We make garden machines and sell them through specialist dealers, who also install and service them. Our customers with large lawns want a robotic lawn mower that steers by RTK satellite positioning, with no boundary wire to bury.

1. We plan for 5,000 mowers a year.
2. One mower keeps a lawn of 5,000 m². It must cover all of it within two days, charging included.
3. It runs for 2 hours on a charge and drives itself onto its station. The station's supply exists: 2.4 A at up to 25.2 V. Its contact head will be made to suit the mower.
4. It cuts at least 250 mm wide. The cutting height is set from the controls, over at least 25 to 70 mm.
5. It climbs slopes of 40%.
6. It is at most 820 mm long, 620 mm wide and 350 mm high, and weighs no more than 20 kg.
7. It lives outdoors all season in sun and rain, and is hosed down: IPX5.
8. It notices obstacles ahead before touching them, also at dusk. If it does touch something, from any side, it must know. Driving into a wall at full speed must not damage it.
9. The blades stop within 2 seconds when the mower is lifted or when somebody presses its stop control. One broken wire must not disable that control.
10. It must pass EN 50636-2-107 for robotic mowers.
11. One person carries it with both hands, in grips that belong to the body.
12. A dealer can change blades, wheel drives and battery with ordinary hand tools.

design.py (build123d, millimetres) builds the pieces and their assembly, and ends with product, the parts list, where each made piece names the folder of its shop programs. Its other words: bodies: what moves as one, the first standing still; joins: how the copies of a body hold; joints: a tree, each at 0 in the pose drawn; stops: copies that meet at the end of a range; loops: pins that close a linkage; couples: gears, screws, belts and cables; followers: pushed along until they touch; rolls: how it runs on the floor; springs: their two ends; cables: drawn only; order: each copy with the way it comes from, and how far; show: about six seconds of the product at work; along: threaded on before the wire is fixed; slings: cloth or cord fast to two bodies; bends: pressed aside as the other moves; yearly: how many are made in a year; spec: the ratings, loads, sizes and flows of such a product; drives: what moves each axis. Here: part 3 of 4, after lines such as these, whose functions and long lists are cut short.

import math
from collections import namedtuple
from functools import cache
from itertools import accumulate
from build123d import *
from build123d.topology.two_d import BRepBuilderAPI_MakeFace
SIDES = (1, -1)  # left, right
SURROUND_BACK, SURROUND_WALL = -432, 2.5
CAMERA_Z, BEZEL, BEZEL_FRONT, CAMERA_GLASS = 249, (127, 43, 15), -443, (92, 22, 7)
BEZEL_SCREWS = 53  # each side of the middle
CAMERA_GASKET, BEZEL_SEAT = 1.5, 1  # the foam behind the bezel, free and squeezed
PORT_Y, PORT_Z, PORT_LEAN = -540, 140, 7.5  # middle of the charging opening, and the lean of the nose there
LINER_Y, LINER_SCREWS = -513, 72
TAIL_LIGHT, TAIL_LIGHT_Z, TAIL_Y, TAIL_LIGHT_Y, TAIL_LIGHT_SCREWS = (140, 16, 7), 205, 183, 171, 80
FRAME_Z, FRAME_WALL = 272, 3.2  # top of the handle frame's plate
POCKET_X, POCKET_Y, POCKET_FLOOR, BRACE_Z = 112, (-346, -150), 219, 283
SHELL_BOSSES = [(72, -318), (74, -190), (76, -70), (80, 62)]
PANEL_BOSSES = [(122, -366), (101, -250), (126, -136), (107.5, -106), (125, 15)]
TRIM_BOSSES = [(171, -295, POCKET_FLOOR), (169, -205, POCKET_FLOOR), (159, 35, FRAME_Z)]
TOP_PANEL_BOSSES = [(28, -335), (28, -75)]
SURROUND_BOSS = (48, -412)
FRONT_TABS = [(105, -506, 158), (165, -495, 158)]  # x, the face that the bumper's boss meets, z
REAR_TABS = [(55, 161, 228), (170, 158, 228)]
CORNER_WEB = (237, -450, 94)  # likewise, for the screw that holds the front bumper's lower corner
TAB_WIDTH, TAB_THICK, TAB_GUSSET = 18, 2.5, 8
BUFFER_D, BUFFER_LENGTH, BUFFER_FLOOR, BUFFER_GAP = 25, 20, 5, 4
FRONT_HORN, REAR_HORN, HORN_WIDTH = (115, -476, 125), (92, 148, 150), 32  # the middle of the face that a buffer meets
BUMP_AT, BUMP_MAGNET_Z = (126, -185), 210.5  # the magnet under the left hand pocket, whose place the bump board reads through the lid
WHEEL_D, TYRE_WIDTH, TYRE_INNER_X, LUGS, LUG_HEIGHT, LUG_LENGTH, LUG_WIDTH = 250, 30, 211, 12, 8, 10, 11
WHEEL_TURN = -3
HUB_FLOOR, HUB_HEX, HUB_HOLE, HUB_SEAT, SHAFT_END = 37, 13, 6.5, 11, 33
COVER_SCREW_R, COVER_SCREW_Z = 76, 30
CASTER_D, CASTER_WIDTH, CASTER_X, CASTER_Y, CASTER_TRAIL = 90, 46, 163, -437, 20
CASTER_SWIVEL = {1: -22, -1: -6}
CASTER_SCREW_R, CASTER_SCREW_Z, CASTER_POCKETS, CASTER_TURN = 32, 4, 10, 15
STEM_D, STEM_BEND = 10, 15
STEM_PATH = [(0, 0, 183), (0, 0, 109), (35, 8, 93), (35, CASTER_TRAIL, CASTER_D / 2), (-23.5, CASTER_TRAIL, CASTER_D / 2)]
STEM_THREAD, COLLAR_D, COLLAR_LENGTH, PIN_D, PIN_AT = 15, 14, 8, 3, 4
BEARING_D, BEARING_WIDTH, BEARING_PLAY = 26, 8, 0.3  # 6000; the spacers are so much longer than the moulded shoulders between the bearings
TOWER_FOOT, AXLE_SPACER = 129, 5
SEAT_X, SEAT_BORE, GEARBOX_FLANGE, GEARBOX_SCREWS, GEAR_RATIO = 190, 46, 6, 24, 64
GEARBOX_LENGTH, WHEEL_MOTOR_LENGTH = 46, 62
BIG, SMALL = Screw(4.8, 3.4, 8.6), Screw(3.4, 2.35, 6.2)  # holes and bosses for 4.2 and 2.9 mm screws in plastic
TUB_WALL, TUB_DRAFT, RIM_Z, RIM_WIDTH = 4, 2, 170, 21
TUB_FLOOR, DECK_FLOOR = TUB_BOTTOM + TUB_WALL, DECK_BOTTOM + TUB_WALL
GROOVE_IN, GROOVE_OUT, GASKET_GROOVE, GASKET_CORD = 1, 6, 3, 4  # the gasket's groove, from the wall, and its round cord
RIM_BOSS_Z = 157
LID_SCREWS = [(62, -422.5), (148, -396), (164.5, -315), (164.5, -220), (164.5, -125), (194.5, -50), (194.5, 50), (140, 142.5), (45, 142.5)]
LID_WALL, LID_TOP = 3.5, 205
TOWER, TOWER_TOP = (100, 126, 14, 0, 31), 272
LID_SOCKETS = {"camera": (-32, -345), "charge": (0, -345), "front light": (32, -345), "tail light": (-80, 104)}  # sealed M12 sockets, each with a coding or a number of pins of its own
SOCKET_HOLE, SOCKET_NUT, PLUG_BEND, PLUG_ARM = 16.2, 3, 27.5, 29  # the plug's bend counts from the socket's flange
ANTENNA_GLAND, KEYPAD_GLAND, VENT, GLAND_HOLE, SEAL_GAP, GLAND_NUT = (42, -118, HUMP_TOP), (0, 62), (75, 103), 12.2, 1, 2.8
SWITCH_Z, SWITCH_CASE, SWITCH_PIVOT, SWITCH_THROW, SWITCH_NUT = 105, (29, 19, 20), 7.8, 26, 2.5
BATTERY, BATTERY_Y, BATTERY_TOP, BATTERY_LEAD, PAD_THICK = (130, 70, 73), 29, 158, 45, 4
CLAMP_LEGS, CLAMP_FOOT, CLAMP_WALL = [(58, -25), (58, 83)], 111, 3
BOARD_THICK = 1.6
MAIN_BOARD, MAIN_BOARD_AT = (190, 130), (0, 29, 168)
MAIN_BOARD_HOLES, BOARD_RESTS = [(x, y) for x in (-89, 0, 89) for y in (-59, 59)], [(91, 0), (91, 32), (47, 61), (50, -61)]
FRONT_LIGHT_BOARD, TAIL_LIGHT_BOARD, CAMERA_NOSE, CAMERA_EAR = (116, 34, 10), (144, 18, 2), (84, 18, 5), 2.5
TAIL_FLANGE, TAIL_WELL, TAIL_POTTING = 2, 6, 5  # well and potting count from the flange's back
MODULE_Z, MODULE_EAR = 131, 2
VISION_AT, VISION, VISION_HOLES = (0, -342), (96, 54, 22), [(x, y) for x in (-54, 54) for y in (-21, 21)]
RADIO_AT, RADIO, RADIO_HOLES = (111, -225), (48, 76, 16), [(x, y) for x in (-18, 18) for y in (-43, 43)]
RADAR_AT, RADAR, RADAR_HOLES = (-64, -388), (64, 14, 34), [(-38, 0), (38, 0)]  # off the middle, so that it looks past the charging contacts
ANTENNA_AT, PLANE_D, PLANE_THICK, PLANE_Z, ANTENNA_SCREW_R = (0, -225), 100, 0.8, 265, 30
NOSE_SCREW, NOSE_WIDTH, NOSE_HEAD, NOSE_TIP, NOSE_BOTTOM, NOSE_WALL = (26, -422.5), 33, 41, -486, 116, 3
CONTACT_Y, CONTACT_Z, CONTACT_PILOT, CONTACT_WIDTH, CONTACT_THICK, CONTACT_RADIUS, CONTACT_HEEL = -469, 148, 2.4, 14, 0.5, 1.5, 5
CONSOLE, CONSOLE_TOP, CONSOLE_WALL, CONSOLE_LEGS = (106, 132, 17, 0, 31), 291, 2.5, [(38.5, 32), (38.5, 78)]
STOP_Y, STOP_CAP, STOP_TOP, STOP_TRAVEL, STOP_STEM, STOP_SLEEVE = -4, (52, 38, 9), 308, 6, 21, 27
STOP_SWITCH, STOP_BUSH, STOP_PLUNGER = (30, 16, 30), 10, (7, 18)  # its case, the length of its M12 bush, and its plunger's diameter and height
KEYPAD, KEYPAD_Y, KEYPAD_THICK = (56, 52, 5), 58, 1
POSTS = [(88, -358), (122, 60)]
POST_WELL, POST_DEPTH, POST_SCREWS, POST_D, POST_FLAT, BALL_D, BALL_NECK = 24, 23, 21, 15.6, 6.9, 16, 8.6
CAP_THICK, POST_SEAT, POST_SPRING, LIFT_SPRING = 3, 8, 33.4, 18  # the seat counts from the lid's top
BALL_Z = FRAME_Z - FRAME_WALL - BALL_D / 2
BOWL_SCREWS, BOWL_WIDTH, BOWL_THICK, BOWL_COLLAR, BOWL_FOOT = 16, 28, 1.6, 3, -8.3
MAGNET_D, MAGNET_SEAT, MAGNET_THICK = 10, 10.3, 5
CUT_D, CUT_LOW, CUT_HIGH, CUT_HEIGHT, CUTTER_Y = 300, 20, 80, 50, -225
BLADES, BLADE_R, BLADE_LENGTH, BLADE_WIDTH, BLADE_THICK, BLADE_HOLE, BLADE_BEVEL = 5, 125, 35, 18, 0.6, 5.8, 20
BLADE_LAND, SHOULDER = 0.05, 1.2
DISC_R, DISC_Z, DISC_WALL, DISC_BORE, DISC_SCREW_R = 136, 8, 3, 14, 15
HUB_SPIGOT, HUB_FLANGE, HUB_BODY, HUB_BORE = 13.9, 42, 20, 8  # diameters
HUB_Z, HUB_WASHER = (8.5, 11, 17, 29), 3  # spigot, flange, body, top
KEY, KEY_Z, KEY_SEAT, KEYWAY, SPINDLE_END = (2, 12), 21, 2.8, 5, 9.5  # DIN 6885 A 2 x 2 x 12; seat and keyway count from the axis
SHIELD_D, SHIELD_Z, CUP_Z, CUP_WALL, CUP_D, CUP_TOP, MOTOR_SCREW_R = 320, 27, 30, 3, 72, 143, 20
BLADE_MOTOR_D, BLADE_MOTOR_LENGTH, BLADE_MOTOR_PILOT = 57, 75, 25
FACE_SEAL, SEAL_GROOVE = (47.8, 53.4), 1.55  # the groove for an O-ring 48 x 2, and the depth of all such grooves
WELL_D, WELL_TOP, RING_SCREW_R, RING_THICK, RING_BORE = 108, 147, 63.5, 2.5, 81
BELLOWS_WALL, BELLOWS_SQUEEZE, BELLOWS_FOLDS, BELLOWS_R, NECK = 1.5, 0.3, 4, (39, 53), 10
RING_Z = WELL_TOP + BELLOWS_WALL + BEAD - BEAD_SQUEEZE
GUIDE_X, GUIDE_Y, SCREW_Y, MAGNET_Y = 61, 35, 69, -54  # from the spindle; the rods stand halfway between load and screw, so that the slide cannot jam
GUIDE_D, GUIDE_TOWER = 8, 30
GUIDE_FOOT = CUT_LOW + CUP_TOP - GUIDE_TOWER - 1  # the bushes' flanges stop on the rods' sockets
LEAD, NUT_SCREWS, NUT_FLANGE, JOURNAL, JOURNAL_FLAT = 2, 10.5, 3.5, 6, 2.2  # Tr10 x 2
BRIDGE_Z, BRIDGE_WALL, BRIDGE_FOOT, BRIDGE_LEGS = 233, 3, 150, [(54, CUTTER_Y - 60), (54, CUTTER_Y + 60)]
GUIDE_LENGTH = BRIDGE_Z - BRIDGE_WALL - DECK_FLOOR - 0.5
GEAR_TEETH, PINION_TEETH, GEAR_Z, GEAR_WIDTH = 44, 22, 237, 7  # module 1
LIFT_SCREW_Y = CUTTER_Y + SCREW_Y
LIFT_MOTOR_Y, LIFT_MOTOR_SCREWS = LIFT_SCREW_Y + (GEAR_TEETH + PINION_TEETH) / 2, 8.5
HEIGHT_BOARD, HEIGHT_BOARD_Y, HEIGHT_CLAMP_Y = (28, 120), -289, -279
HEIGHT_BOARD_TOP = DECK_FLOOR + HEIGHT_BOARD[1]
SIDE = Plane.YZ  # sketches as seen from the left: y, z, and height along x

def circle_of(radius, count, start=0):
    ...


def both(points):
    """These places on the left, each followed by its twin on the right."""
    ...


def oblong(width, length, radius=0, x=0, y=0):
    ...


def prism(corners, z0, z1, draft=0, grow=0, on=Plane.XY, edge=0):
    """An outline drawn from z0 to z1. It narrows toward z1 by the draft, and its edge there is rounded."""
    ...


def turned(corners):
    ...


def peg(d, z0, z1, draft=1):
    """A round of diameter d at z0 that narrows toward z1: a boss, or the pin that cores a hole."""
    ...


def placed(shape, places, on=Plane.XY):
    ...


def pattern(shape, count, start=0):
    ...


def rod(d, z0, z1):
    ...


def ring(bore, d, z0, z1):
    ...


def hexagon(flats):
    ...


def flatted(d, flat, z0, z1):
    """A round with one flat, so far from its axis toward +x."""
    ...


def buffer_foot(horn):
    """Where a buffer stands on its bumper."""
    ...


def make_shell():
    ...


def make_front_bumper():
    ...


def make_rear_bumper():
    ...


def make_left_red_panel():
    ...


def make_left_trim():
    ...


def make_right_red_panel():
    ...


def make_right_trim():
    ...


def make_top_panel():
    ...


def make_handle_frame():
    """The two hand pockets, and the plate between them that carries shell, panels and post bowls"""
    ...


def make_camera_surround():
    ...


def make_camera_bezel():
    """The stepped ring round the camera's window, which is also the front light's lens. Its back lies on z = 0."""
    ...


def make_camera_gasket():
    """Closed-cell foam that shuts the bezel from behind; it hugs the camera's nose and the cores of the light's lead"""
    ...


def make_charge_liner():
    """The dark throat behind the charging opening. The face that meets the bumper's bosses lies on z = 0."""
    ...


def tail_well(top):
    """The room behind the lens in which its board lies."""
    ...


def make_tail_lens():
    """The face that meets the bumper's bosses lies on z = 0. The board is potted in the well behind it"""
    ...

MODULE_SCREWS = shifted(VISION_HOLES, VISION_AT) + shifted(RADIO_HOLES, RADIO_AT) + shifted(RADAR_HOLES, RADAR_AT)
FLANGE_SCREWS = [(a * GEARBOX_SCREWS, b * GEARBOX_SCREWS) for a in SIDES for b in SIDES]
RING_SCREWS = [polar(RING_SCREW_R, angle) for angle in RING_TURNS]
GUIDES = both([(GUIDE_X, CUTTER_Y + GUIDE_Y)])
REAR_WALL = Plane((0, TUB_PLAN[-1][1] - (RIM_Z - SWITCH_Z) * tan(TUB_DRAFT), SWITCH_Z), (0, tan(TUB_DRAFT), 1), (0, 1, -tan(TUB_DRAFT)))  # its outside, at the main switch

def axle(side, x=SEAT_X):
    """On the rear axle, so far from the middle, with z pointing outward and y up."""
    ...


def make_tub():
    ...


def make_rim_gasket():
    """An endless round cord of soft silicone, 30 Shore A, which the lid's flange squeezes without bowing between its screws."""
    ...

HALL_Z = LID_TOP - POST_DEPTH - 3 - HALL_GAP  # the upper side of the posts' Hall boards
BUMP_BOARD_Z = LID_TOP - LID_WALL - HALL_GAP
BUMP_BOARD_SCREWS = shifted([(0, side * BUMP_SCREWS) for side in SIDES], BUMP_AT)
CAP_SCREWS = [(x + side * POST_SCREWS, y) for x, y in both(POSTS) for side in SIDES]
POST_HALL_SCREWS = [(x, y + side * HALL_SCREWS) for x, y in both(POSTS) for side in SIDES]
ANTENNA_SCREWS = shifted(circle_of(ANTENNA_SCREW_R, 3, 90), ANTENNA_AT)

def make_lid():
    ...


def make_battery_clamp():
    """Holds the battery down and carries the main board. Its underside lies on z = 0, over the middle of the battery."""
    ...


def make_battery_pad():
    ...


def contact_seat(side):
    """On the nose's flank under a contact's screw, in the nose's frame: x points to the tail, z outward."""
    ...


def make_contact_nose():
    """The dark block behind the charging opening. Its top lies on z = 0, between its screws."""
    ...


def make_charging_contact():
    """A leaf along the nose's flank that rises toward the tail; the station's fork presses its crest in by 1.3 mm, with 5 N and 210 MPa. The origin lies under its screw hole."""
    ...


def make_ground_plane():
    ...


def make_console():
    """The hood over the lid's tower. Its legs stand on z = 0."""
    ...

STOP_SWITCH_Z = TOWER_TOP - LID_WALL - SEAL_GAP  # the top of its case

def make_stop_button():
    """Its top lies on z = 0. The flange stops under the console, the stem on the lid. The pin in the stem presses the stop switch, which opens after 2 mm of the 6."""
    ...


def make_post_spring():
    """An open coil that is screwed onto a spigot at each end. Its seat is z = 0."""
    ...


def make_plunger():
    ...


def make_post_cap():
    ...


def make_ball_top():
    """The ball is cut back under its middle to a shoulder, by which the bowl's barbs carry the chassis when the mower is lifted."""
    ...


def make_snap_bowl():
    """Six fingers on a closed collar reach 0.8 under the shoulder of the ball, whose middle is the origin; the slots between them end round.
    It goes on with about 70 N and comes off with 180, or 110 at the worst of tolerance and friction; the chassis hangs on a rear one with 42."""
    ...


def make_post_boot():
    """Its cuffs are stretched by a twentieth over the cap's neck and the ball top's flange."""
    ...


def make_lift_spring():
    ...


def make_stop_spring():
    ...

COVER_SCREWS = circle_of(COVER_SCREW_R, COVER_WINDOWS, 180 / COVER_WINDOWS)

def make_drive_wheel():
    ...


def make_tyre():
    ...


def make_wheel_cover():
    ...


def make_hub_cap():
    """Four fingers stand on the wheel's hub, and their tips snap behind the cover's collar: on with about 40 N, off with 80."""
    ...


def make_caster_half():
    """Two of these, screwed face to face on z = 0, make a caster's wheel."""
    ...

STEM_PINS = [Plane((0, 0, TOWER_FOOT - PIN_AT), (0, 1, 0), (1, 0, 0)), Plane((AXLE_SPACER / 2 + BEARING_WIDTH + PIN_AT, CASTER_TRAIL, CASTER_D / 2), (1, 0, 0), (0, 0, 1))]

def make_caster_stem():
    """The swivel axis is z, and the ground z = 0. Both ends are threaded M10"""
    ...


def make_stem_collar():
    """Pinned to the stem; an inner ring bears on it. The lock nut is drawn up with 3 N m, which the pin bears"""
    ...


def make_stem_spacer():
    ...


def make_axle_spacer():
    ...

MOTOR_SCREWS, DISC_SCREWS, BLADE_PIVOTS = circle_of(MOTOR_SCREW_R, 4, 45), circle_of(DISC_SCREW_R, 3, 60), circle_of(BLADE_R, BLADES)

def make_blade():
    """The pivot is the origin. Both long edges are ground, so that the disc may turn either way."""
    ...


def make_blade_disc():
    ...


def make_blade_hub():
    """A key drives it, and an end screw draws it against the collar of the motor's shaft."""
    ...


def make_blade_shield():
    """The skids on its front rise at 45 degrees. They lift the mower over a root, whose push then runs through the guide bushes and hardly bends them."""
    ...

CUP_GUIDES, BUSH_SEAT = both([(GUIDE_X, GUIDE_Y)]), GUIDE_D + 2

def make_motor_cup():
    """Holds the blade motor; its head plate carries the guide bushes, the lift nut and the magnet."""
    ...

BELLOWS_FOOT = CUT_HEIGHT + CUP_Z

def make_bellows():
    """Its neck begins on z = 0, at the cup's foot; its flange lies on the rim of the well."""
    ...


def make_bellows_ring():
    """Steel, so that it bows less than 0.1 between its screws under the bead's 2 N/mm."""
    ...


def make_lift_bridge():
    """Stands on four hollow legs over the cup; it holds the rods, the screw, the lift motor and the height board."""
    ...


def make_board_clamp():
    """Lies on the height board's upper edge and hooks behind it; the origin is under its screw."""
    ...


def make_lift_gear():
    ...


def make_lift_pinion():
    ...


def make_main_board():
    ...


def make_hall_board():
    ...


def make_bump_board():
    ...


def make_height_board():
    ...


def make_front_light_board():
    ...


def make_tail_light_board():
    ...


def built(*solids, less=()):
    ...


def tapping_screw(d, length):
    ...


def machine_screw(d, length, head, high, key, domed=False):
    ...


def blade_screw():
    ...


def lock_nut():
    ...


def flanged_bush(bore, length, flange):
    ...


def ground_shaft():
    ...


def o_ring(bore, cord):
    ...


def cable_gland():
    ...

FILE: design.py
def keypad_gland():
    """M16. Its slit insert goes round the lead after the plug has passed."""
    return built(rod(16, -9, 6), prism(hexagon(19), 0, 4), turned([(0, 6), (10.5, 6), (10.5, 18), (8, 24), (0, 24)]), less=[rod(10, -9, 24)])


def panel_nut(flats, high, bore=12):
    return built(prism(hexagon(flats), 0, high), less=[rod(bore, 0, high)])


def panel_socket():
    """M12 to IEC 61076-2-101, fitted from inside. The face of its flange lies on z = 0."""
    return built(rod(16, -13, 10), rod(20, -3, 0), less=[ring(8.4, 12, 1, 10), rod(12, 9.5, 10)])


def cable_plug():
    """Angled, in its socket's frame, with the lead toward +x."""
    arm = Plane((0, 0, PLUG_BEND), z_dir=(1, 0, 0)).location * turned([(0, 0), (9, 0), (9, PLUG_ARM - 9), (6, PLUG_ARM), (0, PLUG_ARM)])
    return built(turned([(4.35, 1.5), (6, 1.5), (6, 10), (10, 10), (10, 15.5), (9.5, 15.5), (9.5, PLUG_BEND + 9.5, 4), (0, PLUG_BEND + 9.5), (0, 10), (4.35, 10)]), arm)


def buffer():
    """It stands on z = 0; the screw's head lies deep in it, on a washer that is moulded in."""
    return built(turned([(2.25, 0), (BUFFER_D / 2, 0), (BUFFER_D / 2, BUFFER_LENGTH, 2), (5, BUFFER_LENGTH), (5, BUFFER_FLOOR), (2.25, BUFFER_FLOOR)]))


def stop_switch():
    """The top of its case lies on z = 0."""
    length, width, depth = STOP_SWITCH
    return built(prism(oblong(length, width, 2), -depth, 0), rod(12, 0, STOP_BUSH), less=[rod(STOP_PLUNGER[0] + 0.06, -STOP_TRAVEL - 0.5, STOP_BUSH)])


def tail_potting():
    return built(tail_well(TAIL_POTTING), less=[prism(oblong(*TAIL_LIGHT_BOARD), -TAIL_FLANGE, -TAIL_FLANGE - BOARD_THICK, grow=1)])


def main_switch():
    """The top of its case lies on z = 0."""
    length, width, depth = SWITCH_CASE
    tabs = placed(prism(oblong(0.8, 6.3), -depth - 8, -depth), [(x, side * 5.25) for x in (-9.5, 0) for side in SIDES])
    return built(prism(oblong(length, width), -depth, 0), rod(12, 0, 12), *tabs, less=[rod(8.7, 3, 12)])


def switch_lever():
    """Its pivot is the origin."""
    return built(Solid.make_sphere(4.3), turned([(0, 0), (1.8, 0), (2.3, 16.2, 2), (0, 16.2)]))


def ear_clamp(bore):
    return built(ring(bore, bore + 1.2, 0, 7), prism(oblong(3, 8, 0, bore / 2 + 1.8), 0, 7))


def gearbox_housing():
    """The parts of the wheel's gear motor share one origin: the face that meets the tub, with z outward."""
    return built(prism(oblong(62, 62, 7), 0, GEARBOX_FLANGE), rod(SEAT_BORE, -4, 0), rod(42, -GEARBOX_LENGTH, 0), rod(34, 0, 28),
                 less=[rod(35, 4 - GEARBOX_LENGTH, 2.5), rod(8, -GEARBOX_LENGTH, 0), rod(28, 0, 20), rod(26, 0, 28), ring(*FACE_SEAL, 0, SEAL_GROOVE), *placed(rod(4.6, 0, GEARBOX_FLANGE), FLANGE_SCREWS)])


OUTPUT_END = TYRE_INNER_X - SEAT_X + SHAFT_END


def gearbox_output():
    return built(rod(33, -8, 2), rod(18, 2, 3), rod(15, 3, OUTPUT_END - 23), prism(hexagon(HUB_HEX), OUTPUT_END - 23, OUTPUT_END), less=[rod(6, OUTPUT_END - 15, OUTPUT_END), rod(10, -8, -4)])


MOTOR_END = -GEARBOX_LENGTH - WHEEL_MOTOR_LENGTH


def wheel_motor_case():
    return built(rod(42, MOTOR_END, -GEARBOX_LENGTH), less=[rod(39, MOTOR_END + 7, -GEARBOX_LENGTH - 6), rod(16, MOTOR_END + 2, -GEARBOX_LENGTH - 1), rod(8, MOTOR_END + 2, -GEARBOX_LENGTH)])


def wheel_motor_rotor():
    return built(rod(5, MOTOR_END + 2.5, -9), rod(22, MOTOR_END + 13, -GEARBOX_LENGTH - 10), rod(9, 5 - GEARBOX_LENGTH, -5))


MOTOR_FACE = CUP_Z + CUP_WALL


def blade_motor_case():
    top = MOTOR_FACE + BLADE_MOTOR_LENGTH
    return built(rod(BLADE_MOTOR_D, MOTOR_FACE, top), rod(BLADE_MOTOR_PILOT, MOTOR_FACE - 2, MOTOR_FACE),
                 less=[rod(53, MOTOR_FACE + 10, top - 10), rod(22, MOTOR_FACE + 1, top - 3), rod(12, MOTOR_FACE - 2, top - 3), *placed(rod(4, MOTOR_FACE, MOTOR_FACE + 8), MOTOR_SCREWS)])


def blade_motor_key():
    return built(prism(oblong(*KEY, KEY[0] / 2 - 0.05, 0, KEY_Z), KEY_SEAT, KEY_SEAT + KEY[0], on=SIDE))


SPINDLE_THREAD = 13  # M4, in the shaft's end


def blade_motor_rotor():
    journal = turned([(0, SPINDLE_END), (HUB_BORE / 2 - 0.5, SPINDLE_END), (HUB_BORE / 2 - 0.01, SPINDLE_END + 0.5), (HUB_BORE / 2 - 0.01, HUB_Z[-1]), (0, HUB_Z[-1])])
    return built(journal, rod(11, HUB_Z[-1], MOTOR_FACE + 1), rod(HUB_BORE, HUB_Z[-1], MOTOR_FACE + BLADE_MOTOR_LENGTH - 3.5), rod(27, MOTOR_FACE + 16, MOTOR_FACE + 59),
                 less=[blade_motor_key(), rod(4, SPINDLE_END, SPINDLE_END + SPINDLE_THREAD)])


def lift_motor():
    return built(rod(25, -21, 0), rod(24.4, -52, -21), rod(20, -60, -52), rod(7, 0, 2.5), less=[rod(4, -6, 2.5), *placed(rod(3, -6, 0), both([(LIFT_MOTOR_SCREWS, 0)]))])


def lead_screw():
    """Tr10 x 2 with journals at both ends, and a flat and a clip's groove for the gear."""
    shoulder, groove = BRIDGE_Z - BRIDGE_WALL - 1.4, GEAR_Z + GEAR_WIDTH + 0.1
    return built(rod(JOURNAL - 0.04, GUIDE_FOOT - 7, GEAR_Z - 1), rod(10, GUIDE_FOOT + 1, shoulder), flatted(JOURNAL - 0.04, JOURNAL_FLAT, GEAR_Z - 1, groove + 2.5), less=[ring(4, 8, groove, groove + 0.75)])


def lead_nut():
    return built(prism(oblong(2 * NUT_SCREWS + 8, 16, 7), 0, NUT_FLANGE), rod(14, -13, 0), less=[rod(10.1, -13, NUT_FLANGE), *placed(rod(3.2, 0, NUT_FLANGE), both([(NUT_SCREWS, 0)]))])


def battery_case():
    plan = oblong(*BATTERY[:2], 4)
    return built(prism(plan, 0, BATTERY[2]), less=[prism(plan, 2, BATTERY[2] - 2, grow=-2), Plane((0, 20, BATTERY_LEAD), z_dir=(1, 0, 0)).location * rod(6, 0, BATTERY[0])])


def battery_cells():
    """Eighteen 18650 cells under their nickel strips and protection board."""
    cells = placed(rod(18.3, 2, 67), [(19 * (a - 2.5), 19 * b) for a in range(6) for b in (-1, 0, 1)])
    return built(*cells, prism(oblong(104, 46), 67, 68.6))


def module(size, holes):
    """A housed module on a flange with screw holes."""
    xs, ys = zip(*holes)
    flange = oblong(max(size[0], 2 * max(xs) + 9), max(size[1], 2 * max(ys) + 9), 3)
    return built(prism(flange, 0, MODULE_EAR), prism(oblong(*size[:2], 3), 0, size[2]), less=placed(rod(SMALL.clear, 0, MODULE_EAR), holes))


def vision_computer():
    return built(module(VISION, VISION_HOLES), less=placed(prism(oblong(3, VISION[1]), VISION[2] - 8, VISION[2]), [(6 * k, 0) for k in range(-5, 6)]))


def antenna():
    return built(rod(2 * ANTENNA_SCREW_R + 9, 0, MODULE_EAR), turned([(0, 0), (25, 0), (24, 16, 6), (0, 16)]), less=placed(rod(SMALL.clear, 0, MODULE_EAR), circle_of(ANTENNA_SCREW_R, 3, 90)))


CAMERA_EYES = (28, 17, 4, 26, 0)  # the light field at the left end of the camera's window


def camera_module():
    """Its ears lie against the surround's back on z = 0; the nose reaches forward to the window."""
    return built(prism(oblong(88, 28, 4), -22, 0), prism(oblong(2 * BEZEL_SCREWS + 9, 10, 4), -CAMERA_EAR, 0), prism(oblong(*CAMERA_NOSE), 0, 9.5),
                 less=[prism(oblong(*CAMERA_EYES), 8.5, 9.5), *placed(rod(SMALL.clear, -CAMERA_EAR, 0), both([(BEZEL_SCREWS, 0)]))])


def camera_eyes():
    return built(prism(oblong(*CAMERA_EYES), 8.5, 10.5), less=[Pos(CAMERA_EYES[3] + side * 6, 0) * ring(5, 8, 9.8, 10.5) for side in SIDES])


# ---------------------------------------------------------------- where the pieces stand
def facing(x, y, z, way):
    """At a point, with z along a way: for a screw, the way from its tip to its head."""
    return Plane((x, y, z), z_dir=way).location


def from_above(places, z):
    return [Pos(x, y, z) for x, y in places]


def from_below(places, z):
    return [Pos(x, y, z) * Rot(180, 0, 0) for x, y in places]


UP, DOWN, AHEAD, BEHIND, LEFT, RIGHT = (0, 0, 1), (0, 0, -1), (0, -1, 0), (0, 1, 0), (1, 0, 0), (-1, 0, 0)
MOTORS = [axle(side).location for side in SIDES]
WHEELS = [axle(side, TYRE_INNER_X).location * Rot(0, 0, WHEEL_TURN) for side in SIDES]
OUTPUTS = [motor * Rot(0, 0, WHEEL_TURN) for motor in MOTORS]
SWIVELS = [Pos(side * CASTER_X, CASTER_Y) * Rot(0, 0, CASTER_SWIVEL[side]) for side in SIDES]
CASTERS = [swivel * Plane((0, CASTER_TRAIL, CASTER_D / 2), (0, 0, -1), (-1, 0, 0)).location for swivel in SWIVELS]
HALVES = [caster * Rot(0, 0, CASTER_TURN) * turn for caster in CASTERS for turn in (Rot(0, 0, 0), Rot(180, 0, 90))]
BEARINGS = [place for swivel in SWIVELS for place in (swivel * Pos(0, 0, TOWER_FOOT), swivel * Pos(0, 0, RIM_Z - BEARING_WIDTH))] + [half * Pos(0, 0, AXLE_SPACER / 2) for half in HALVES]
COLLARS = [place for swivel in SWIVELS for place in (swivel * Pos(0, 0, TOWER_FOOT - COLLAR_LENGTH), swivel * Plane(STEM_PINS[1].origin - (PIN_AT, 0, 0), UP, (1, 0, 0)).location)]
CUTTER = Pos(0, CUTTER_Y, CUT_HEIGHT)
PIVOTS = pattern(Pos(BLADE_R, 0), BLADES)
POST_PLACES = from_above(both(POSTS), LID_TOP)
CAMERA = Plane((0, SURROUND_BACK, CAMERA_Z), (1, 0, 0), AHEAD).location
TAIL = Plane((0, TAIL_LIGHT_Y, TAIL_LIGHT_Z), (-1, 0, 0), BEHIND).location
LINER = Plane((0, LINER_Y, PORT_Z), (1, 0, 0), AHEAD).location
BEZEL_PLACE = CAMERA * Pos(0, 0, BEZEL_SEAT)
NOSE = Pos(0, NOSE_SCREW[1], RIM_BOSS_Z)
CONTACTS = [NOSE * contact_seat(side).location for side in SIDES]
BUFFERS = [facing(x, y, z, (0, -y, 0)) for x, y, z in both([buffer_foot(FRONT_HORN), buffer_foot(REAR_HORN)])]
PLUG_PLACES = {name: Pos(*at, LID_TOP - LID_WALL - SEAL_GAP) * Rot(0, 0, 0 if name == "tail light" else -90) for name, at in LID_SOCKETS.items()}
GLAND_PLACES = [Pos(*ANTENNA_GLAND), Pos(*VENT, LID_TOP)]
KEYPAD_PLACE = Pos(*KEYPAD_GLAND, TOWER_TOP - LID_WALL) * Rot(180, 0, 0)
STOP_PLACE = Pos(0, STOP_Y, STOP_SWITCH_Z)
SWITCH = REAR_WALL.location * Pos(0, 0, -TUB_WALL - SEAL_GAP)
FRAME_SCREWS = both(SHELL_BOSSES + PANEL_BOSSES + TOP_PANEL_BOSSES + [TRIM_BOSSES[2][:2]])
FRAME_UNDER = FRAME_Z - FRAME_WALL

if __name__ == "__main__":
    big, long, small, medium = tapping_screw(4.2, 13), tapping_screw(4.2, 16), tapping_screw(2.9, 9.5), tapping_screw(2.9, 13)
    wheel, tyre, cover, cap, half, stem, collar = make_drive_wheel(), make_tyre(), make_wheel_cover(), make_hub_cap(), make_caster_half(), make_caster_stem(), make_stem_collar()
    plunger, post_cap, ball_top, bowl, hall_board, blade, contact = make_plunger(), make_post_cap(), make_ball_top(), make_snap_bowl(), make_hall_board(), make_blade(), make_charging_contact()
    boot, post_spring, lift_spring, guide_rod, stem_spacer, axle_spacer = make_post_boot(), make_post_spring(), make_lift_spring(), ground_shaft(), make_stem_spacer(), make_axle_spacer()
    housing, output, motor_case, rotor, magnet = gearbox_housing(), gearbox_output(), wheel_motor_case(), wheel_motor_rotor(), built(rod(MAGNET_D, 0, MAGNET_THICK))
    inner_ring, outer_ring = built(ring(STEM_D, 15.1, 0, BEARING_WIDTH)), built(ring(15.1, BEARING_D, 0, BEARING_WIDTH))
    socket, lead_plug, nut, guide_bush, screw_bush = panel_socket(), cable_plug(), lock_nut(), flanged_bush(GUIDE_D, 10, 15), flanged_bush(JOURNAL, 6, 12)
    assembly = Compound(children=[
        Location() * make_tub(),  # Tub-1
        Pos(0, 0, RIM_Z - GASKET_GROOVE) * make_rim_gasket(),  # Rim gasket-1
        Location() * make_lid(),  # Lid-1
        *[place * long for place in from_above(both(LID_SCREWS), RIM_Z + LID_WALL)],  # Lid screw
        *[place * Pos(0, 0, -0.1) * built(ring(12, 15, 0, 1.2)) for place in GLAND_PLACES + [STOP_PLACE, SWITCH]],  # Sealing ring
        Pos(*ANTENNA_GLAND) * Pos(0, 0, SEAL_GAP) * cable_gland(),  # Cable gland-1
        Pos(*VENT, LID_TOP + SEAL_GAP) * built(rod(12, -10, 0), prism(hexagon(17), 0, 7), less=[rod(6, -10, 5)]),  # Vent-1
        *[place * Pos(0, 0, -LID_WALL - GLAND_NUT) * panel_nut(15, GLAND_NUT) for place in GLAND_PLACES],  # Gland nut
        *[place * Pos(0, 0, -0.1) * built(ring(16, 20, 0, 1.2)) for place in [*PLUG_PLACES.values(), KEYPAD_PLACE]],  # Socket ring
        KEYPAD_PLACE * Pos(0, 0, SEAL_GAP) * keypad_gland(),  # Keypad gland-1
        PLUG_PLACES["camera"] * socket,  # Camera socket-1
        PLUG_PLACES["charge"] * socket,  # Charge socket-1
        *[PLUG_PLACES[name] * socket for name in ("front light", "tail light")],  # Light socket
        *[place * panel_nut(19, SOCKET_NUT, 16) for place in from_above(LID_SOCKETS.values(), LID_TOP) + [Pos(*KEYPAD_GLAND, TOWER_TOP)]],  # Socket nut
        PLUG_PLACES["camera"] * lead_plug,  # Camera plug-1
        PLUG_PLACES["charge"] * lead_plug,  # Charge plug-1
        *[PLUG_PLACES[name] * lead_plug for name in ("front light", "tail light")],  # Light plug
        SWITCH * main_switch(),  # Main switch-1
        SWITCH * Pos(0, 0, SWITCH_PIVOT) * Rot(0, SWITCH_THROW / 2, 0) * switch_lever(),  # Main switch lever-1
        *[place * panel_nut(14, SWITCH_NUT) for place in (REAR_WALL.location, Pos(0, STOP_Y, TOWER_TOP))],  # Switch nut

        *[place * housing for place in MOTORS],  # Gearbox housing
        *[place * output for place in OUTPUTS],  # Gearbox output
        *[place * Pos(0, 0, z) * built(ring(15, 28, 0, 7)) for place in MOTORS for z in (3, 13)],  # Gearbox bearing
        *[place * built(ring(15, 26, 21, 28)) for place in MOTORS],  # Gearbox lip seal
        *[place * motor_case for place in MOTORS],  # Wheel motor case
        *[place * built(ring(23, 39, MOTOR_END + 13, -GEARBOX_LENGTH - 10)) for place in MOTORS],  # Wheel motor stator
        *[place * rotor for place in MOTORS],  # Wheel motor rotor
        *[place * Pos(0, 0, z) * built(ring(5, 16, 0, 5)) for place in MOTORS for z in (MOTOR_END + 2, -GEARBOX_LENGTH - 6)],  # Wheel motor bearing
        *[place * Pos(0, 0, SEAL_GROOVE / 2) * o_ring(48, 2) for place in MOTORS],  # Flange O-ring
        *[motor * place * long for motor in MOTORS for place in from_above(FLANGE_SCREWS, GEARBOX_FLANGE)],  # Gearbox screw
        *[place * wheel for place in WHEELS],  # Drive wheel
        *[place * tyre for place in WHEELS],  # Tyre
        *[place * cover for place in WHEELS],  # Wheel cover
        *[one * place * big for one in WHEELS for place in from_below(COVER_SCREWS, COVER_SCREW_Z - 3)],  # Cover screw

        *[place * Pos(0, 0, HUB_FLOOR) * built(ring(6.4, 18, 0, 1.6)) for place in WHEELS],  # Wheel washer
        *[place * Pos(0, 0, HUB_FLOOR + 1.6) * machine_screw(6, 16, 10, 6, 5) for place in WHEELS],  # Wheel screw, thread lock
        *[place * Rot(0, 0, 45) * cap for place in WHEELS],  # Hub cap

        *[place * stem for place in SWIVELS],  # Caster stem
        *[place * collar for place in COLLARS],  # Stem collar
        *[place * facing(COLLAR_D / 2, 0, PIN_AT, (1, 0, 0)) * built(ring(PIN_D - 1, PIN_D, -COLLAR_D, 0)) for place in COLLARS],  # Spring pin
        *[place * inner_ring for place in BEARINGS],  # Bearing inner ring
        *[place * outer_ring for place in BEARINGS],  # Bearing outer ring
        *[place * Pos(0, 0, TOWER_FOOT + BEARING_WIDTH) * stem_spacer for place in SWIVELS],  # Stem spacer
        *[place * Pos(0, 0, -AXLE_SPACER / 2) * axle_spacer for place in CASTERS],  # Axle spacer
        *[place * nut for swivel, caster in zip(SWIVELS, CASTERS) for place in (swivel * Pos(0, 0, RIM_Z), caster * Pos(0, 0, AXLE_SPACER / 2 + BEARING_WIDTH))],  # Stem nut
        *[place * half for place in HALVES],  # Caster half
        *[one * place * medium for one in HALVES for place in from_above(circle_of(CASTER_SCREW_R, 2), CASTER_SCREW_Z)],  # Caster screw

        *[place * guide_rod for place in from_above(GUIDES, DECK_FLOOR)],  # Guide rod
        CUTTER * make_motor_cup(),  # Motor cup-1
        *[CUTTER * place * guide_bush for place in from_above(CUP_GUIDES, CUP_TOP) + from_below(CUP_GUIDES, CUP_TOP - GUIDE_TOWER)],  # Guide bush
        CUTTER * Pos(0, MAGNET_Y, CUP_TOP - MAGNET_THICK) * magnet,  # Height magnet-1
        CUTTER * Pos(0, 0, MOTOR_FACE - SEAL_GROOVE / 2) * o_ring(48, 2),  # Cup O-ring-1
        CUTTER * blade_motor_case(),  # Blade motor case-1
        CUTTER * built(ring(28, 53, MOTOR_FACE + 16, MOTOR_FACE + 59)),  # Blade motor stator-1
        CUTTER * blade_motor_rotor(),  # Blade motor rotor-1
        CUTTER * blade_motor_key(),  # Blade motor key-1
        *[CUTTER * Pos(0, 0, z) * built(ring(HUB_BORE, 22, 0, 7)) for z in (MOTOR_FACE + 1, MOTOR_FACE + BLADE_MOTOR_LENGTH - 10)],  # Blade motor bearing
        CUTTER * make_blade_shield(),  # Blade shield-1
        *[CUTTER * place * machine_screw(4, 12, 7, 4, 3) for place in from_below(MOTOR_SCREWS, SHIELD_Z)],  # Blade motor screw, thread lock
        CUTTER * make_blade_hub(),  # Blade hub-1
        CUTTER * Pos(0, 0, HUB_Z[0] - HUB_WASHER) * built(ring(4.3, 12, 0, HUB_WASHER)),  # Hub washer-1
        CUTTER * facing(0, 0, HUB_Z[0] - HUB_WASHER, DOWN) * machine_screw(4, 12, 7, 4, 3),  # Hub screw, thread lock-1
        CUTTER * make_blade_disc(),  # Blade disc-1
        *[CUTTER * place * machine_screw(4, 8, 7.6, 2.2, 2.5, True) for place in from_below(DISC_SCREWS, DISC_Z)],  # Disc screw, thread lock
        *[CUTTER * place * built(ring(4, 5, -8, 0)) for place in from_below(BLADE_PIVOTS, SHOULDER)],  # Blade insert
        *[CUTTER * place * blade for place in PIVOTS],  # Blade
        *[CUTTER * place * blade_screw() for place in from_below(BLADE_PIVOTS, 0)],  # Blade screw
        Pos(0, CUTTER_Y, BELLOWS_FOOT) * make_bellows(),  # Bellows-1
        Pos(0, CUTTER_Y, RING_Z) * make_bellows_ring(),  # Bellows ring-1
        *[Pos(0, CUTTER_Y) * place * small for place in from_above(RING_SCREWS, RING_Z + RING_THICK)],  # Ring screw
        Pos(0, CUTTER_Y, BELLOWS_FOOT + 1) * ear_clamp(CUP_D + 2 * (BELLOWS_WALL - BELLOWS_SQUEEZE) + 0.2),  # Bellows clamp-1
        Pos(0, LIFT_SCREW_Y) * lead_screw(),  # Lead screw-1
        CUTTER * Pos(0, SCREW_Y, CUP_TOP) * lead_nut(),  # Lead nut-1
        *[CUTTER * place * small for place in from_above(both([(NUT_SCREWS, SCREW_Y)]), CUP_TOP + NUT_FLANGE)],  # Lead nut screw
        *[place * screw_bush for place in from_above([(0, LIFT_SCREW_Y)], GUIDE_FOOT) + from_below([(0, LIFT_SCREW_Y)], BRIDGE_Z - BRIDGE_WALL)],  # Screw bush
        Location() * make_lift_bridge(),  # Lift bridge-1
        *[place * long for place in from_above(both(BRIDGE_LEGS), BRIDGE_FOOT + BRIDGE_WALL)],  # Bridge screw
        Pos(0, LIFT_MOTOR_Y, BRIDGE_Z - BRIDGE_WALL) * lift_motor(),  # Lift motor-1
        Pos(0, LIFT_MOTOR_Y, BRIDGE_Z - BRIDGE_WALL) * built(rod(4, -6, 4), flatted(4, 1.5, 4, 13)),  # Lift motor shaft-1
        *[place * machine_screw(3, 8, 5.7, 1.65, 2, True) for place in from_above(both([(LIFT_MOTOR_SCREWS, LIFT_MOTOR_Y)]), BRIDGE_Z)],  # Lift motor screw, thread lock
        Pos(0, LIFT_MOTOR_Y, GEAR_Z) * make_lift_pinion(),  # Lift pinion-1
        Pos(0, LIFT_SCREW_Y, GEAR_Z) * make_lift_gear(),  # Lift gear-1
        Pos(0, LIFT_SCREW_Y, GEAR_Z + GEAR_WIDTH + 0.12) * built(ring(4, 9, 0, 0.7), less=[prism(oblong(6, 3.4, 0, 3), 0, 0.7)]),  # Gear clip-1
        Plane((0, HEIGHT_BOARD_Y - BOARD_THICK, DECK_FLOOR), (-1, 0, 0), BEHIND).location * make_height_board(),  # Height board-1
        Pos(0, HEIGHT_CLAMP_Y, HEIGHT_BOARD_TOP) * make_board_clamp(),  # Board clamp-1
        Pos(0, HEIGHT_CLAMP_Y, HEIGHT_BOARD_TOP + 2.5) * small,  # Board clamp screw-1

        Pos(0, BATTERY_Y, TUB_FLOOR) * make_battery_pad(),  # Battery pad-1
        Pos(0, BATTERY_Y, BATTERY_TOP - BATTERY[2]) * battery_case(),  # Battery case-1
        Pos(0, BATTERY_Y, BATTERY_TOP - BATTERY[2]) * battery_cells(),  # Battery cells-1
        Pos(0, BATTERY_Y, BATTERY_TOP) * make_battery_clamp(),  # Battery clamp-1
        *[place * long for place in from_above(both(CLAMP_LEGS), CLAMP_FOOT + CLAMP_WALL)],  # Battery clamp screw
        Pos(*MAIN_BOARD_AT) * make_main_board(),  # Main board-1
        *[Pos(*MAIN_BOARD_AT) * place * small for place in from_above(MAIN_BOARD_HOLES, BOARD_THICK)],  # Main board screw
        Pos(*VISION_AT, MODULE_Z) * vision_computer(),  # Vision computer-1
        Pos(*RADIO_AT, MODULE_Z) * module(RADIO, RADIO_HOLES),  # Radio module-1
        Pos(*RADAR_AT, MODULE_Z) * module(RADAR, RADAR_HOLES),  # Radar-1
        *[place * small for place in from_above(MODULE_SCREWS, MODULE_Z + MODULE_EAR)],  # Module screw
        NOSE * make_contact_nose(),  # Contact nose-1
        *[place * big for place in from_below(both([NOSE_SCREW]), RIM_BOSS_Z - NOSE_WALL)],  # Nose screw
        *[place * contact for place in CONTACTS],  # Charging contact
        *[place * Pos(0, 0, CONTACT_THICK) * small for place in CONTACTS],  # Contact screw

        *[Pos(x, y, HALL_Z - BOARD_THICK) * Rot(0, 0, 90) * hall_board for x, y in both(POSTS)],  # Hall board
        Pos(*BUMP_AT, BUMP_BOARD_Z - BOARD_THICK) * Rot(0, 0, -90) * make_bump_board(),  # Bump board-1
        *[place * small for place in from_below(POST_HALL_SCREWS, HALL_Z - BOARD_THICK) + from_below(BUMP_BOARD_SCREWS, BUMP_BOARD_Z - BOARD_THICK)],  # Hall board screw
        Pos(*ANTENNA_AT, PLANE_Z) * make_ground_plane(),  # Ground plane-1
        Pos(*ANTENNA_AT, PLANE_Z + PLANE_THICK) * antenna(),  # RTK antenna-1
        *[place * small for place in from_above(ANTENNA_SCREWS, PLANE_Z + PLANE_THICK + MODULE_EAR)],  # Antenna screw
        Pos(0, 0, TOWER_TOP) * make_console(),  # Console-1
        *[place * big for place in from_above(both(CONSOLE_LEGS), TOWER_TOP + CONSOLE_WALL)],  # Console screw
        Pos(0, KEYPAD_Y, CONSOLE_TOP - 0.6) * built(prism(oblong(*KEYPAD), 0, KEYPAD_THICK), *placed(peg(13, KEYPAD_THICK, KEYPAD_THICK + 0.6, 60), both([(14, -12), (14, 12)]))),  # Keypad-1
        Pos(0, STOP_Y, STOP_TOP) * make_stop_button(),  # Stop button-1
        STOP_PLACE * stop_switch(),  # Stop switch-1
        STOP_PLACE * built(rod(STOP_PLUNGER[0], 0, STOP_PLUNGER[1])),  # Stop switch plunger-1
        Pos(0, STOP_Y, TOWER_TOP) * make_stop_spring(),  # Stop spring-1

        *[place * plunger for place in POST_PLACES],  # Plunger
        *[place * Pos(0, 0, -POST_DEPTH) * magnet for place in POST_PLACES],  # Plunger magnet
        *[place * Pos(0, 0, 3 - POST_DEPTH) * lift_spring for place in POST_PLACES],  # Lift spring
        *[place * post_cap for place in POST_PLACES],  # Post cap
        *[place * Pos(0, 0, SEAL_GROOVE / 2) * o_ring(28, 2) for place in POST_PLACES],  # Cap O-ring
        *[place * small for place in from_above(CAP_SCREWS, LID_TOP + CAP_THICK)],  # Cap screw
        *[place * Pos(0, 0, POST_SEAT) * Rot(0, 0, -90) * post_spring for place in POST_PLACES],  # Post spring
        *[place * boot for place in POST_PLACES],  # Post boot
        *[place * ball_top for place in from_above(both(POSTS), BALL_Z)],  # Ball top
        *[place * bowl for place in from_above(both(POSTS), BALL_Z)],  # Snap bowl
        *[place * small for place in from_below([(x + side * BOWL_SCREWS, y) for x, y in both(POSTS) for side in SIDES], FRAME_UNDER - BOWL_THICK)],  # Bowl screw

        Location() * make_handle_frame(),  # Handle frame-1
        Pos(*BUMP_AT, BUMP_MAGNET_Z) * magnet,  # Bump magnet-1
        Location() * make_shell(),  # Shell-1
        Location() * make_front_bumper(),  # Front bumper-1
        Location() * make_rear_bumper(),  # Rear bumper-1
        Location() * make_left_red_panel(),  # Left red panel-1
        Location() * make_right_red_panel(),  # Right red panel-1
        Location() * make_left_trim(),  # Left trim-1
        Location() * make_right_trim(),  # Right trim-1
        Location() * make_top_panel(),  # Top panel-1
        *[place * big for place in from_below(FRAME_SCREWS, FRAME_UNDER) + from_below(both([p[:2] for p in TRIM_BOSSES[:2]]), POCKET_FLOOR - FRAME_WALL)],  # Frame screw
        *[facing(x, y - math.copysign(TAB_THICK, y), z, (0, -y, 0)) * big for x, y, z in both([*FRONT_TABS, CORNER_WEB, *REAR_TABS])],  # Bumper screw
        *[place * buffer() for place in BUFFERS],  # Buffer
        *[place * Pos(0, 0, BUFFER_FLOOR) * big for place in BUFFERS],  # Buffer screw
        Location() * make_camera_surround(),  # Camera surround-1
        *[place * big for place in from_below(both([SURROUND_BOSS]), FRAME_Z - 3)],  # Surround screw
        CAMERA * Pos(0, 0, (BEZEL_SEAT - CAMERA_GASKET) / 2) * make_camera_gasket(),  # Camera gasket-1
        BEZEL_PLACE * make_camera_bezel(),  # Camera bezel-1
        BEZEL_PLACE * Pos(0, 0, SURROUND_BACK - BEZEL_FRONT - 2) * built(prism(oblong(*CAMERA_GLASS), 0, 1.6)),  # Camera window-1
        BEZEL_PLACE * make_front_light_board(),  # Front light board-1
        CAMERA * Pos(0, 0, -SURROUND_WALL) * camera_module(),  # Camera module-1
        CAMERA * Pos(0, 0, -SURROUND_WALL) * camera_eyes(),  # Camera lenses-1
        *[CAMERA * place * medium for place in from_below(both([(BEZEL_SCREWS, 0)]), -SURROUND_WALL - CAMERA_EAR)],  # Camera screw
        LINER * make_charge_liner(),  # Charge liner-1
        *[LINER * place * small for place in from_below(both([(LINER_SCREWS, 0)]), -2.5)],  # Liner screw
        TAIL * make_tail_lens(),  # Tail lens-1
        TAIL * Pos(0, 0, -TAIL_FLANGE - BOARD_THICK) * make_tail_light_board(),  # Tail light board-1
        TAIL * tail_potting(),  # Tail light potting-1
        *[TAIL * place * small for place in from_below(both([(TAIL_LIGHT_SCREWS, 0)]), -TAIL_FLANGE)],  # Tail light screw
    ])


# ---------------------------------------------------------------- the product
def copies(name, *numbers):
    """The names of a piece's copies: so many from the first, or from one number to another."""
    first, last = numbers if len(numbers) == 2 else (1, *numbers)
    return [f"{name}-{k}" for k in range(first, last + 1)]


def each(k, *names):
    return [f"{name}-{k}" for name in names]


def made(name, material, finish, **more):
    return {name: {"folder": name.lower().replace(" ", "_"), "material": material, "finish": finish, **more}}


def sold(names, bought, **more):
    return {name: {"bought": bought, **more} for name in names.split("; ")}


def unit(bought, *parts):
    """The parts of one bought unit, each as name, material, finish, grams, and perhaps its threads."""
    return {name: {"bought": bought, "material": material, "finish": finish, "grams": grams, **({"threads": threads} if threads else {})} for name, material, finish, grams, *threads in parts}


def thread(d, pitch, start, end, male=False):
    return {"male": male, "d": d, "pitch": pitch, "from": list(start), "to": list(end)}


def point(place, *at):
    return [round(v, 3) for v in (place * Pos(*at or (0, 0, 0))).position]


def heading(place, *way):
    return [round(v, 5) for v in (Rot(*place.orientation) * Pos(*way or UP)).position]


GREY, RED, SILVER, BLACK, CHARCOAL = "#6f7174 plastic", "#f0303c plastic", "#dcdee2 plastic", "#141518 plastic", "#34353a plastic"
SPRING_STEEL, STAINLESS = "stainless steel 304", "stainless steel"
CODINGS = (("Camera", "A, 8 pins", "30 V, 2 A"), ("Charge", "B, 5 pins", "60 V, 4 A"), ("Light", "A, 4 pins", "250 V, 4 A"))
PIECES = [
    made("Shell", "ASA", GREY), made("Front bumper", "ASA", GREY), made("Rear bumper", "ASA", GREY), made("Left red panel", "ASA", RED), made("Right red panel", "ASA", RED),
    made("Left trim", "ASA", SILVER), made("Right trim", "ASA", SILVER), made("Top panel", "ASA", CHARCOAL), made("Handle frame", "ASA", BLACK), made("Camera surround", "ASA", BLACK),
    made("Camera bezel", "PC", "#3c3d46 translucent plastic"), made("Camera gasket", "foam", "black foam"), made("Charge liner", "ASA", BLACK), made("Tail lens", "PC", "#a01018 translucent plastic"),
    made("Tub", "PP-GF30", BLACK), made("Rim gasket", "silicone", "#8a8c90 plastic"), made("Lid", "PC-ABS", BLACK), made("Battery clamp", "PP-GF30", CHARCOAL), made("Battery pad", "foam", "black foam"),
    made("Contact nose", "PBT-GF30 V0", BLACK), made("Charging contact", "phosphor bronze", "phosphor bronze"), made("Ground plane", "galvanised steel DX51D", "zinc steel"),
    made("Console", "ASA", CHARCOAL), made("Stop button", "ASA", RED), made("Stop spring", SPRING_STEEL, STAINLESS),
    made("Plunger", "PA6-GF30", BLACK), made("Post cap", "PP-GF30", CHARCOAL), made("Ball top", "PBT-GF30", BLACK), made("Snap bowl", "acetal (POM)", "white plastic", flexible=True),  # only the bowl's fingers bend
    made("Post boot", "rubber EPDM", "black rubber"), made("Post spring", "stainless spring steel 301", STAINLESS), made("Lift spring", SPRING_STEEL, STAINLESS),
    made("Drive wheel", "PP-GF30", RED), made("Tyre", "TPE", "black rubber"), made("Wheel cover", "ASA", GREY), made("Hub cap", "ASA", GREY), made("Caster half", "PP", "#3a3837 plastic"),
    made("Caster stem", "stainless steel 304", STAINLESS, threads=[thread(STEM_D, 1.5, STEM_PATH[0], (0, 0, STEM_PATH[0][2] - STEM_THREAD), True),
                                                                  thread(STEM_D, 1.5, STEM_PATH[-1], (STEM_PATH[-1][0] + STEM_THREAD, *STEM_PATH[-1][1:]), True)]),
    made("Stem collar", "stainless steel 303", STAINLESS), made("Stem spacer", "stainless steel 303", STAINLESS), made("Axle spacer", "stainless steel 303", STAINLESS),
    made("Motor cup", "PBT-GF30", CHARCOAL), made("Blade shield", "PP-GF30", CHARCOAL), made("Blade disc", "PA6-GF30", BLACK), made("Blade hub", "aluminium 6061-T6", "aluminium"),
    made("Blade", "stainless steel 420", STAINLESS), made("Bellows", "rubber EPDM", "black rubber"), made("Lift bridge", "PP-GF30", CHARCOAL),
    made("Bellows ring", "galvanised steel DX51D", "zinc steel"), made("Board clamp", "PP-GF30", BLACK), made("Lift gear", "acetal (POM)", "white plastic"), made("Lift pinion", "PA6", BLACK),
    *(made(name, "FR4", "green") for name in ("Main board", "Hall board", "Bump board", "Height board", "Front light board", "Tail light board")),
    sold("Cover screw; Nose screw; Console screw; Frame screw; Bumper screw; Buffer screw; Surround screw", "TAPPING 4.2x13", finish=STAINLESS),
    sold("Lid screw; Gearbox screw; Bridge screw; Battery clamp screw", "TAPPING 4.2x16", finish=STAINLESS),
    sold("Board clamp screw; Ring screw; Main board screw; Module screw; Contact screw; Hall board screw; Antenna screw; Cap screw; Bowl screw; Liner screw; Tail light screw; Lead nut screw", "TAPPING 2.9x9.5", finish=STAINLESS),
    sold("Caster screw; Camera screw", "TAPPING 2.9x13", finish=STAINLESS),
    sold("Wheel screw, thread lock", "ISO4762 M6x16", finish=STAINLESS), sold("Blade motor screw, thread lock; Hub screw, thread lock", "ISO4762 M4x12", finish=STAINLESS),
    sold("Disc screw, thread lock", "ISO7380 M4x8", finish=STAINLESS), sold("Lift motor screw, thread lock", "ISO7380 M3x8"),
    sold("Stem nut", "ISO7040 M10", finish=STAINLESS), sold("Gear clip", "DIN6799 4"), sold("Blade insert", "INSERT M4x8"),
    sold("Cable gland", "GLAND M12"), sold("Flange O-ring; Cup O-ring", "ORING 48x2"), sold("Cap O-ring", "ORING 28x2"),
    sold("Height magnet; Bump magnet; Plunger magnet", f"MAGNET {MAGNET_D}x{MAGNET_THICK}"),
    unit(f"hardened and ground shaft {GUIDE_D} f7 x {GUIDE_LENGTH}, chamfered", ("Guide rod", "stainless steel 420", STAINLESS, 42)),
    unit("sealed stainless ball bearing 6000-2RS, 10 x 26 x 8", ("Bearing inner ring", "stainless steel 420", STAINLESS, 5), ("Bearing outer ring", "stainless steel 420", STAINLESS, 14)),
    unit("gland lock nut DIN 46320 M12 x 1.5", ("Gland nut", "brass", "nickel plated", 2, thread(12, 1.5, (0, 0, 0), (0, 0, GLAND_NUT)))),
    unit("flat sealing ring 12 x 15 x 1.2, NBR", ("Sealing ring", "rubber NBR", "black rubber", 0.1)),
    unit("flat sealing ring 16 x 20 x 1.2, NBR", ("Socket ring", "rubber NBR", "black rubber", 0.2)),
    unit("lock nut M16 x 1.5", ("Socket nut", "brass", "nickel plated", 2.8, thread(16, 1.5, (0, 0, 0), (0, 0, SOCKET_NUT)))),
    unit("cable gland M16 x 1.5 with slit insert for a 4 mm lead, IP67", ("Keypad gland", "PA6", "black plastic", 7, thread(16, 1.5, (0, 0, 0), (0, 0, -9), True))),
    *(unit(f"circular connector M12 {kind}, panel, rear mount, {rating}, IP67",
           (f"{name} socket", "brass", "nickel plated", 20, thread(16, 1.5, (0, 0, 0), (0, 0, 10), True), thread(12, 1, (0, 0, 10), (0, 0, 1)))) for name, kind, rating in CODINGS),
    *(unit(f"circular cable plug M12 {kind}, angled, {rating}, IP67", (f"{name} plug", "PA6", "black plastic", 24, thread(12, 1, (0, 0, 10), (0, 0, 1.5), True))) for name, kind, rating in CODINGS),
    unit("plunger switch M12, two positive-opening NC gold contacts, 6.5 mm travel, with lead, IP67",
         ("Stop switch", "PBT-GF30", "black plastic", 30, thread(12, 1, (0, 0, 0.5), (0, 0, STOP_BUSH), True)), ("Stop switch plunger", "stainless steel 303", STAINLESS, 5)),
    unit(f"screw-on rubber buffer {BUFFER_D} x {BUFFER_LENGTH} with steel washer, 50 Shore A", ("Buffer", "rubber EPDM", "black rubber", 11)),
    unit("polyurethane potting compound", ("Tail light potting", "polyurethane", "black plastic", 12)),
    unit(f"thick washer 4.3 x 12 x {HUB_WASHER}, A2", ("Hub washer", "stainless steel 304", STAINLESS, 2.3)),
    unit("toggle switch M12, on-off, DPST, 20 A 28 V DC, short sealed lever, IP67", ("Main switch", "thermoset plastic", "black plastic", 24, thread(12, 1, (0, 0, 0.5), (0, 0, 12), True)), ("Main switch lever", "brass", "chrome", 4)),
    unit("panel nut M12 x 1", ("Switch nut", "brass", "nickel plated", 1.2, thread(12, 1, (0, 0, 0), (0, 0, SWITCH_NUT)))),
    unit("large washer ISO 7093 M6, A2", ("Wheel washer", "stainless steel 304", STAINLESS, 2.8)),
    sold("Spring pin", "slotted spring pin ISO 8752 3 x 14, heavy duty, stainless", material="stainless spring steel 301", finish=STAINLESS, grams=0.5, flexible=True),
    unit("flanged plain bush 8 x 10 x 10, flange 15, plastic", ("Guide bush", "filled pa6 with solid lubricant", "dark grey plastic", 0.55)),
    unit("flanged plain bush 6 x 8 x 6, flange 12, plastic", ("Screw bush", "filled pa6 with solid lubricant", "dark grey plastic", 0.28)),
    unit("mower blade shoulder screw M4, shoulder 5.5 x 1.2, with locking patch", ("Blade screw", "stainless steel 420", STAINLESS, 1.8, thread(4, 0.7, (0, 0, -SHOULDER), (0, 0, -SHOULDER - 7), True))),
    unit("stepless ear clamp 75 x 7, stainless", ("Bellows clamp", "stainless steel 304", STAINLESS, 9)),
    unit("pressure vent M12 x 1.5 with PTFE membrane, IP68", ("Vent", "PA6", "grey plastic", 3, thread(12, 1.5, (0, 0, 0), (0, 0, -10), True))),
    unit(f"brushless motor 42 mm 24 V 45 W 3500 rpm with Hall encoder and planetary gearbox {GEAR_RATIO}:1, leads from the end face, sealed to IP65",
         ("Gearbox housing", "steel", "zinc steel", 430), ("Gearbox output", "steel", "steel", 130, thread(6, 1, (0, 0, OUTPUT_END), (0, 0, OUTPUT_END - 15))), ("Gearbox bearing", "bearing steel 100Cr6", "steel", 16),
         ("Gearbox lip seal", "rubber NBR", "black rubber", 5), ("Wheel motor case", "steel", "zinc steel", 170), ("Wheel motor stator", "electrical steel M270-35A", "copper", 230),
         ("Wheel motor rotor", "steel", "steel", 135), ("Wheel motor bearing", "bearing steel 100Cr6", "steel", 5)),
    unit("brushless motor 57 mm 24 V 100 W 3000 rpm, winding 0.3 ohm 0.4 mH, with Hall encoder, keyed shaft with collar and M4 end thread, IP65",
         ("Blade motor case", "aluminium", "aluminium", 200, *(thread(4, 0.7, (*p, MOTOR_FACE), (*p, MOTOR_FACE + 8)) for p in MOTOR_SCREWS)),
         ("Blade motor stator", "electrical steel M270-35A", "copper", 520), ("Blade motor rotor", "steel", "steel", 210, thread(4, 0.7, (0, 0, SPINDLE_END), (0, 0, SPINDLE_END + SPINDLE_THREAD))),
         ("Blade motor key", "steel C45", "steel", 0.4), ("Blade motor bearing", "bearing steel 100Cr6", "steel", 12)),
    unit("gear motor 25 mm, 24 V 6 W, 180 rpm, 0.2 N m, with encoder and suppression capacitor",
         ("Lift motor", "steel", "zinc steel", 100, *(thread(3, 0.5, (*p, 0), (*p, -6)) for p in both([(LIFT_MOTOR_SCREWS, 0)]))), ("Lift motor shaft", "steel", "steel", 2)),
    unit("lead screw Tr10 x 2 with 6 mm journals and flanged nut", ("Lead screw", "stainless steel 303", STAINLESS, 55), ("Lead nut", "phosphor bronze", "brass", 20)),
    unit("lithium-ion battery pack 21.6 V 6 Ah with protection board, thermistor and fuse", ("Battery case", "PC-ABS V0", "#2a5fa8 plastic", 130), ("Battery cells", "steel", "#3f9a58 plastic", 1000)),
    unit("vision computer module 9 to 30 V 5 W in a finned case", ("Vision computer", "aluminium", "aluminium", 210)),
    unit("RTK receiver with 4G, Wi-Fi and Bluetooth radio module, 5 V 3 W", ("Radio module", "PC-ABS", "#8d9096 plastic", 85)),
    unit("60 GHz radar module 5 V 1 W", ("Radar", "PBT-GF30", "#8d9096 plastic", 45)),
    unit("multi-band RTK patch antenna, IP67, lead with MMCX plug", ("RTK antenna", "ASA", "white plastic", 90)),
    unit("membrane keypad 56 x 52, four keys, self-adhesive, IP67, lead with JST GH plug", ("Keypad", "PET", "#1d1e22 plastic", 5)),
    unit("camera module 5 V 1 W, IP67", ("Camera module", "PC-ABS", "#17181c plastic", 70), ("Camera lenses", "glass", "#a9a8b4 plastic", 2)),
    unit("toughened cover glass 92 x 22 x 1.6", ("Camera window", "glass", "clear", 8)),
]

HANDS = ("left", "right")
SURROUND_PARTS = each(1, "Camera surround", "Camera gasket", "Camera bezel", "Camera window", "Front light board", "Camera module", "Camera lenses") + copies("Camera screw", 2)
BODIES = {
    "chassis": [],
    "cutter": each(1, "Motor cup", "Cup O-ring", "Height magnet", "Blade motor case", "Blade motor stator", "Blade shield", "Bellows", "Bellows clamp", "Lead nut")
    + copies("Guide bush", 4) + copies("Blade motor bearing", 2) + copies("Blade motor screw, thread lock", 4) + copies("Lead nut screw", 2),
    "disc": each(1, "Blade motor rotor", "Blade motor key", "Blade hub", "Hub washer", "Hub screw, thread lock", "Blade disc") + copies("Disc screw, thread lock", 3) + copies("Blade insert", BLADES) + copies("Blade screw", BLADES),
    **{f"blade {k}": each(k, "Blade") for k in range(1, BLADES + 1)},
    "lift screw": each(1, "Lead screw", "Lift gear", "Gear clip"), "lift pinion": each(1, "Lift motor shaft", "Lift pinion"), "stop button": ["Stop button-1"], "stop switch": ["Stop switch plunger-1"],
    "main switch": ["Main switch lever-1"],
    "plungers": copies("Plunger", 4) + copies("Plunger magnet", 4) + copies("Post spring", 4), **{f"post {k}": each(k, "Ball top") for k in range(1, 5)},
    "shell": each(1, "Handle frame", "Shell", "Front bumper", "Rear bumper", "Left red panel", "Right red panel", "Left trim", "Right trim", "Top panel", "Charge liner", "Tail lens", "Tail light board",
                  "Tail light potting", "Bump magnet") + SURROUND_PARTS
    + [copy for name, count in (("Snap bowl", 4), ("Bowl screw", 8), ("Frame screw", len(FRAME_SCREWS) + 4), ("Bumper screw", 10), ("Buffer", 4), ("Buffer screw", 4),
                                ("Surround screw", 2), ("Liner screw", 2), ("Tail light screw", 2)) for copy in copies(name, count)],
}
SOCKET_COPIES = each(1, "Camera socket", "Charge socket") + copies("Light socket", 2)
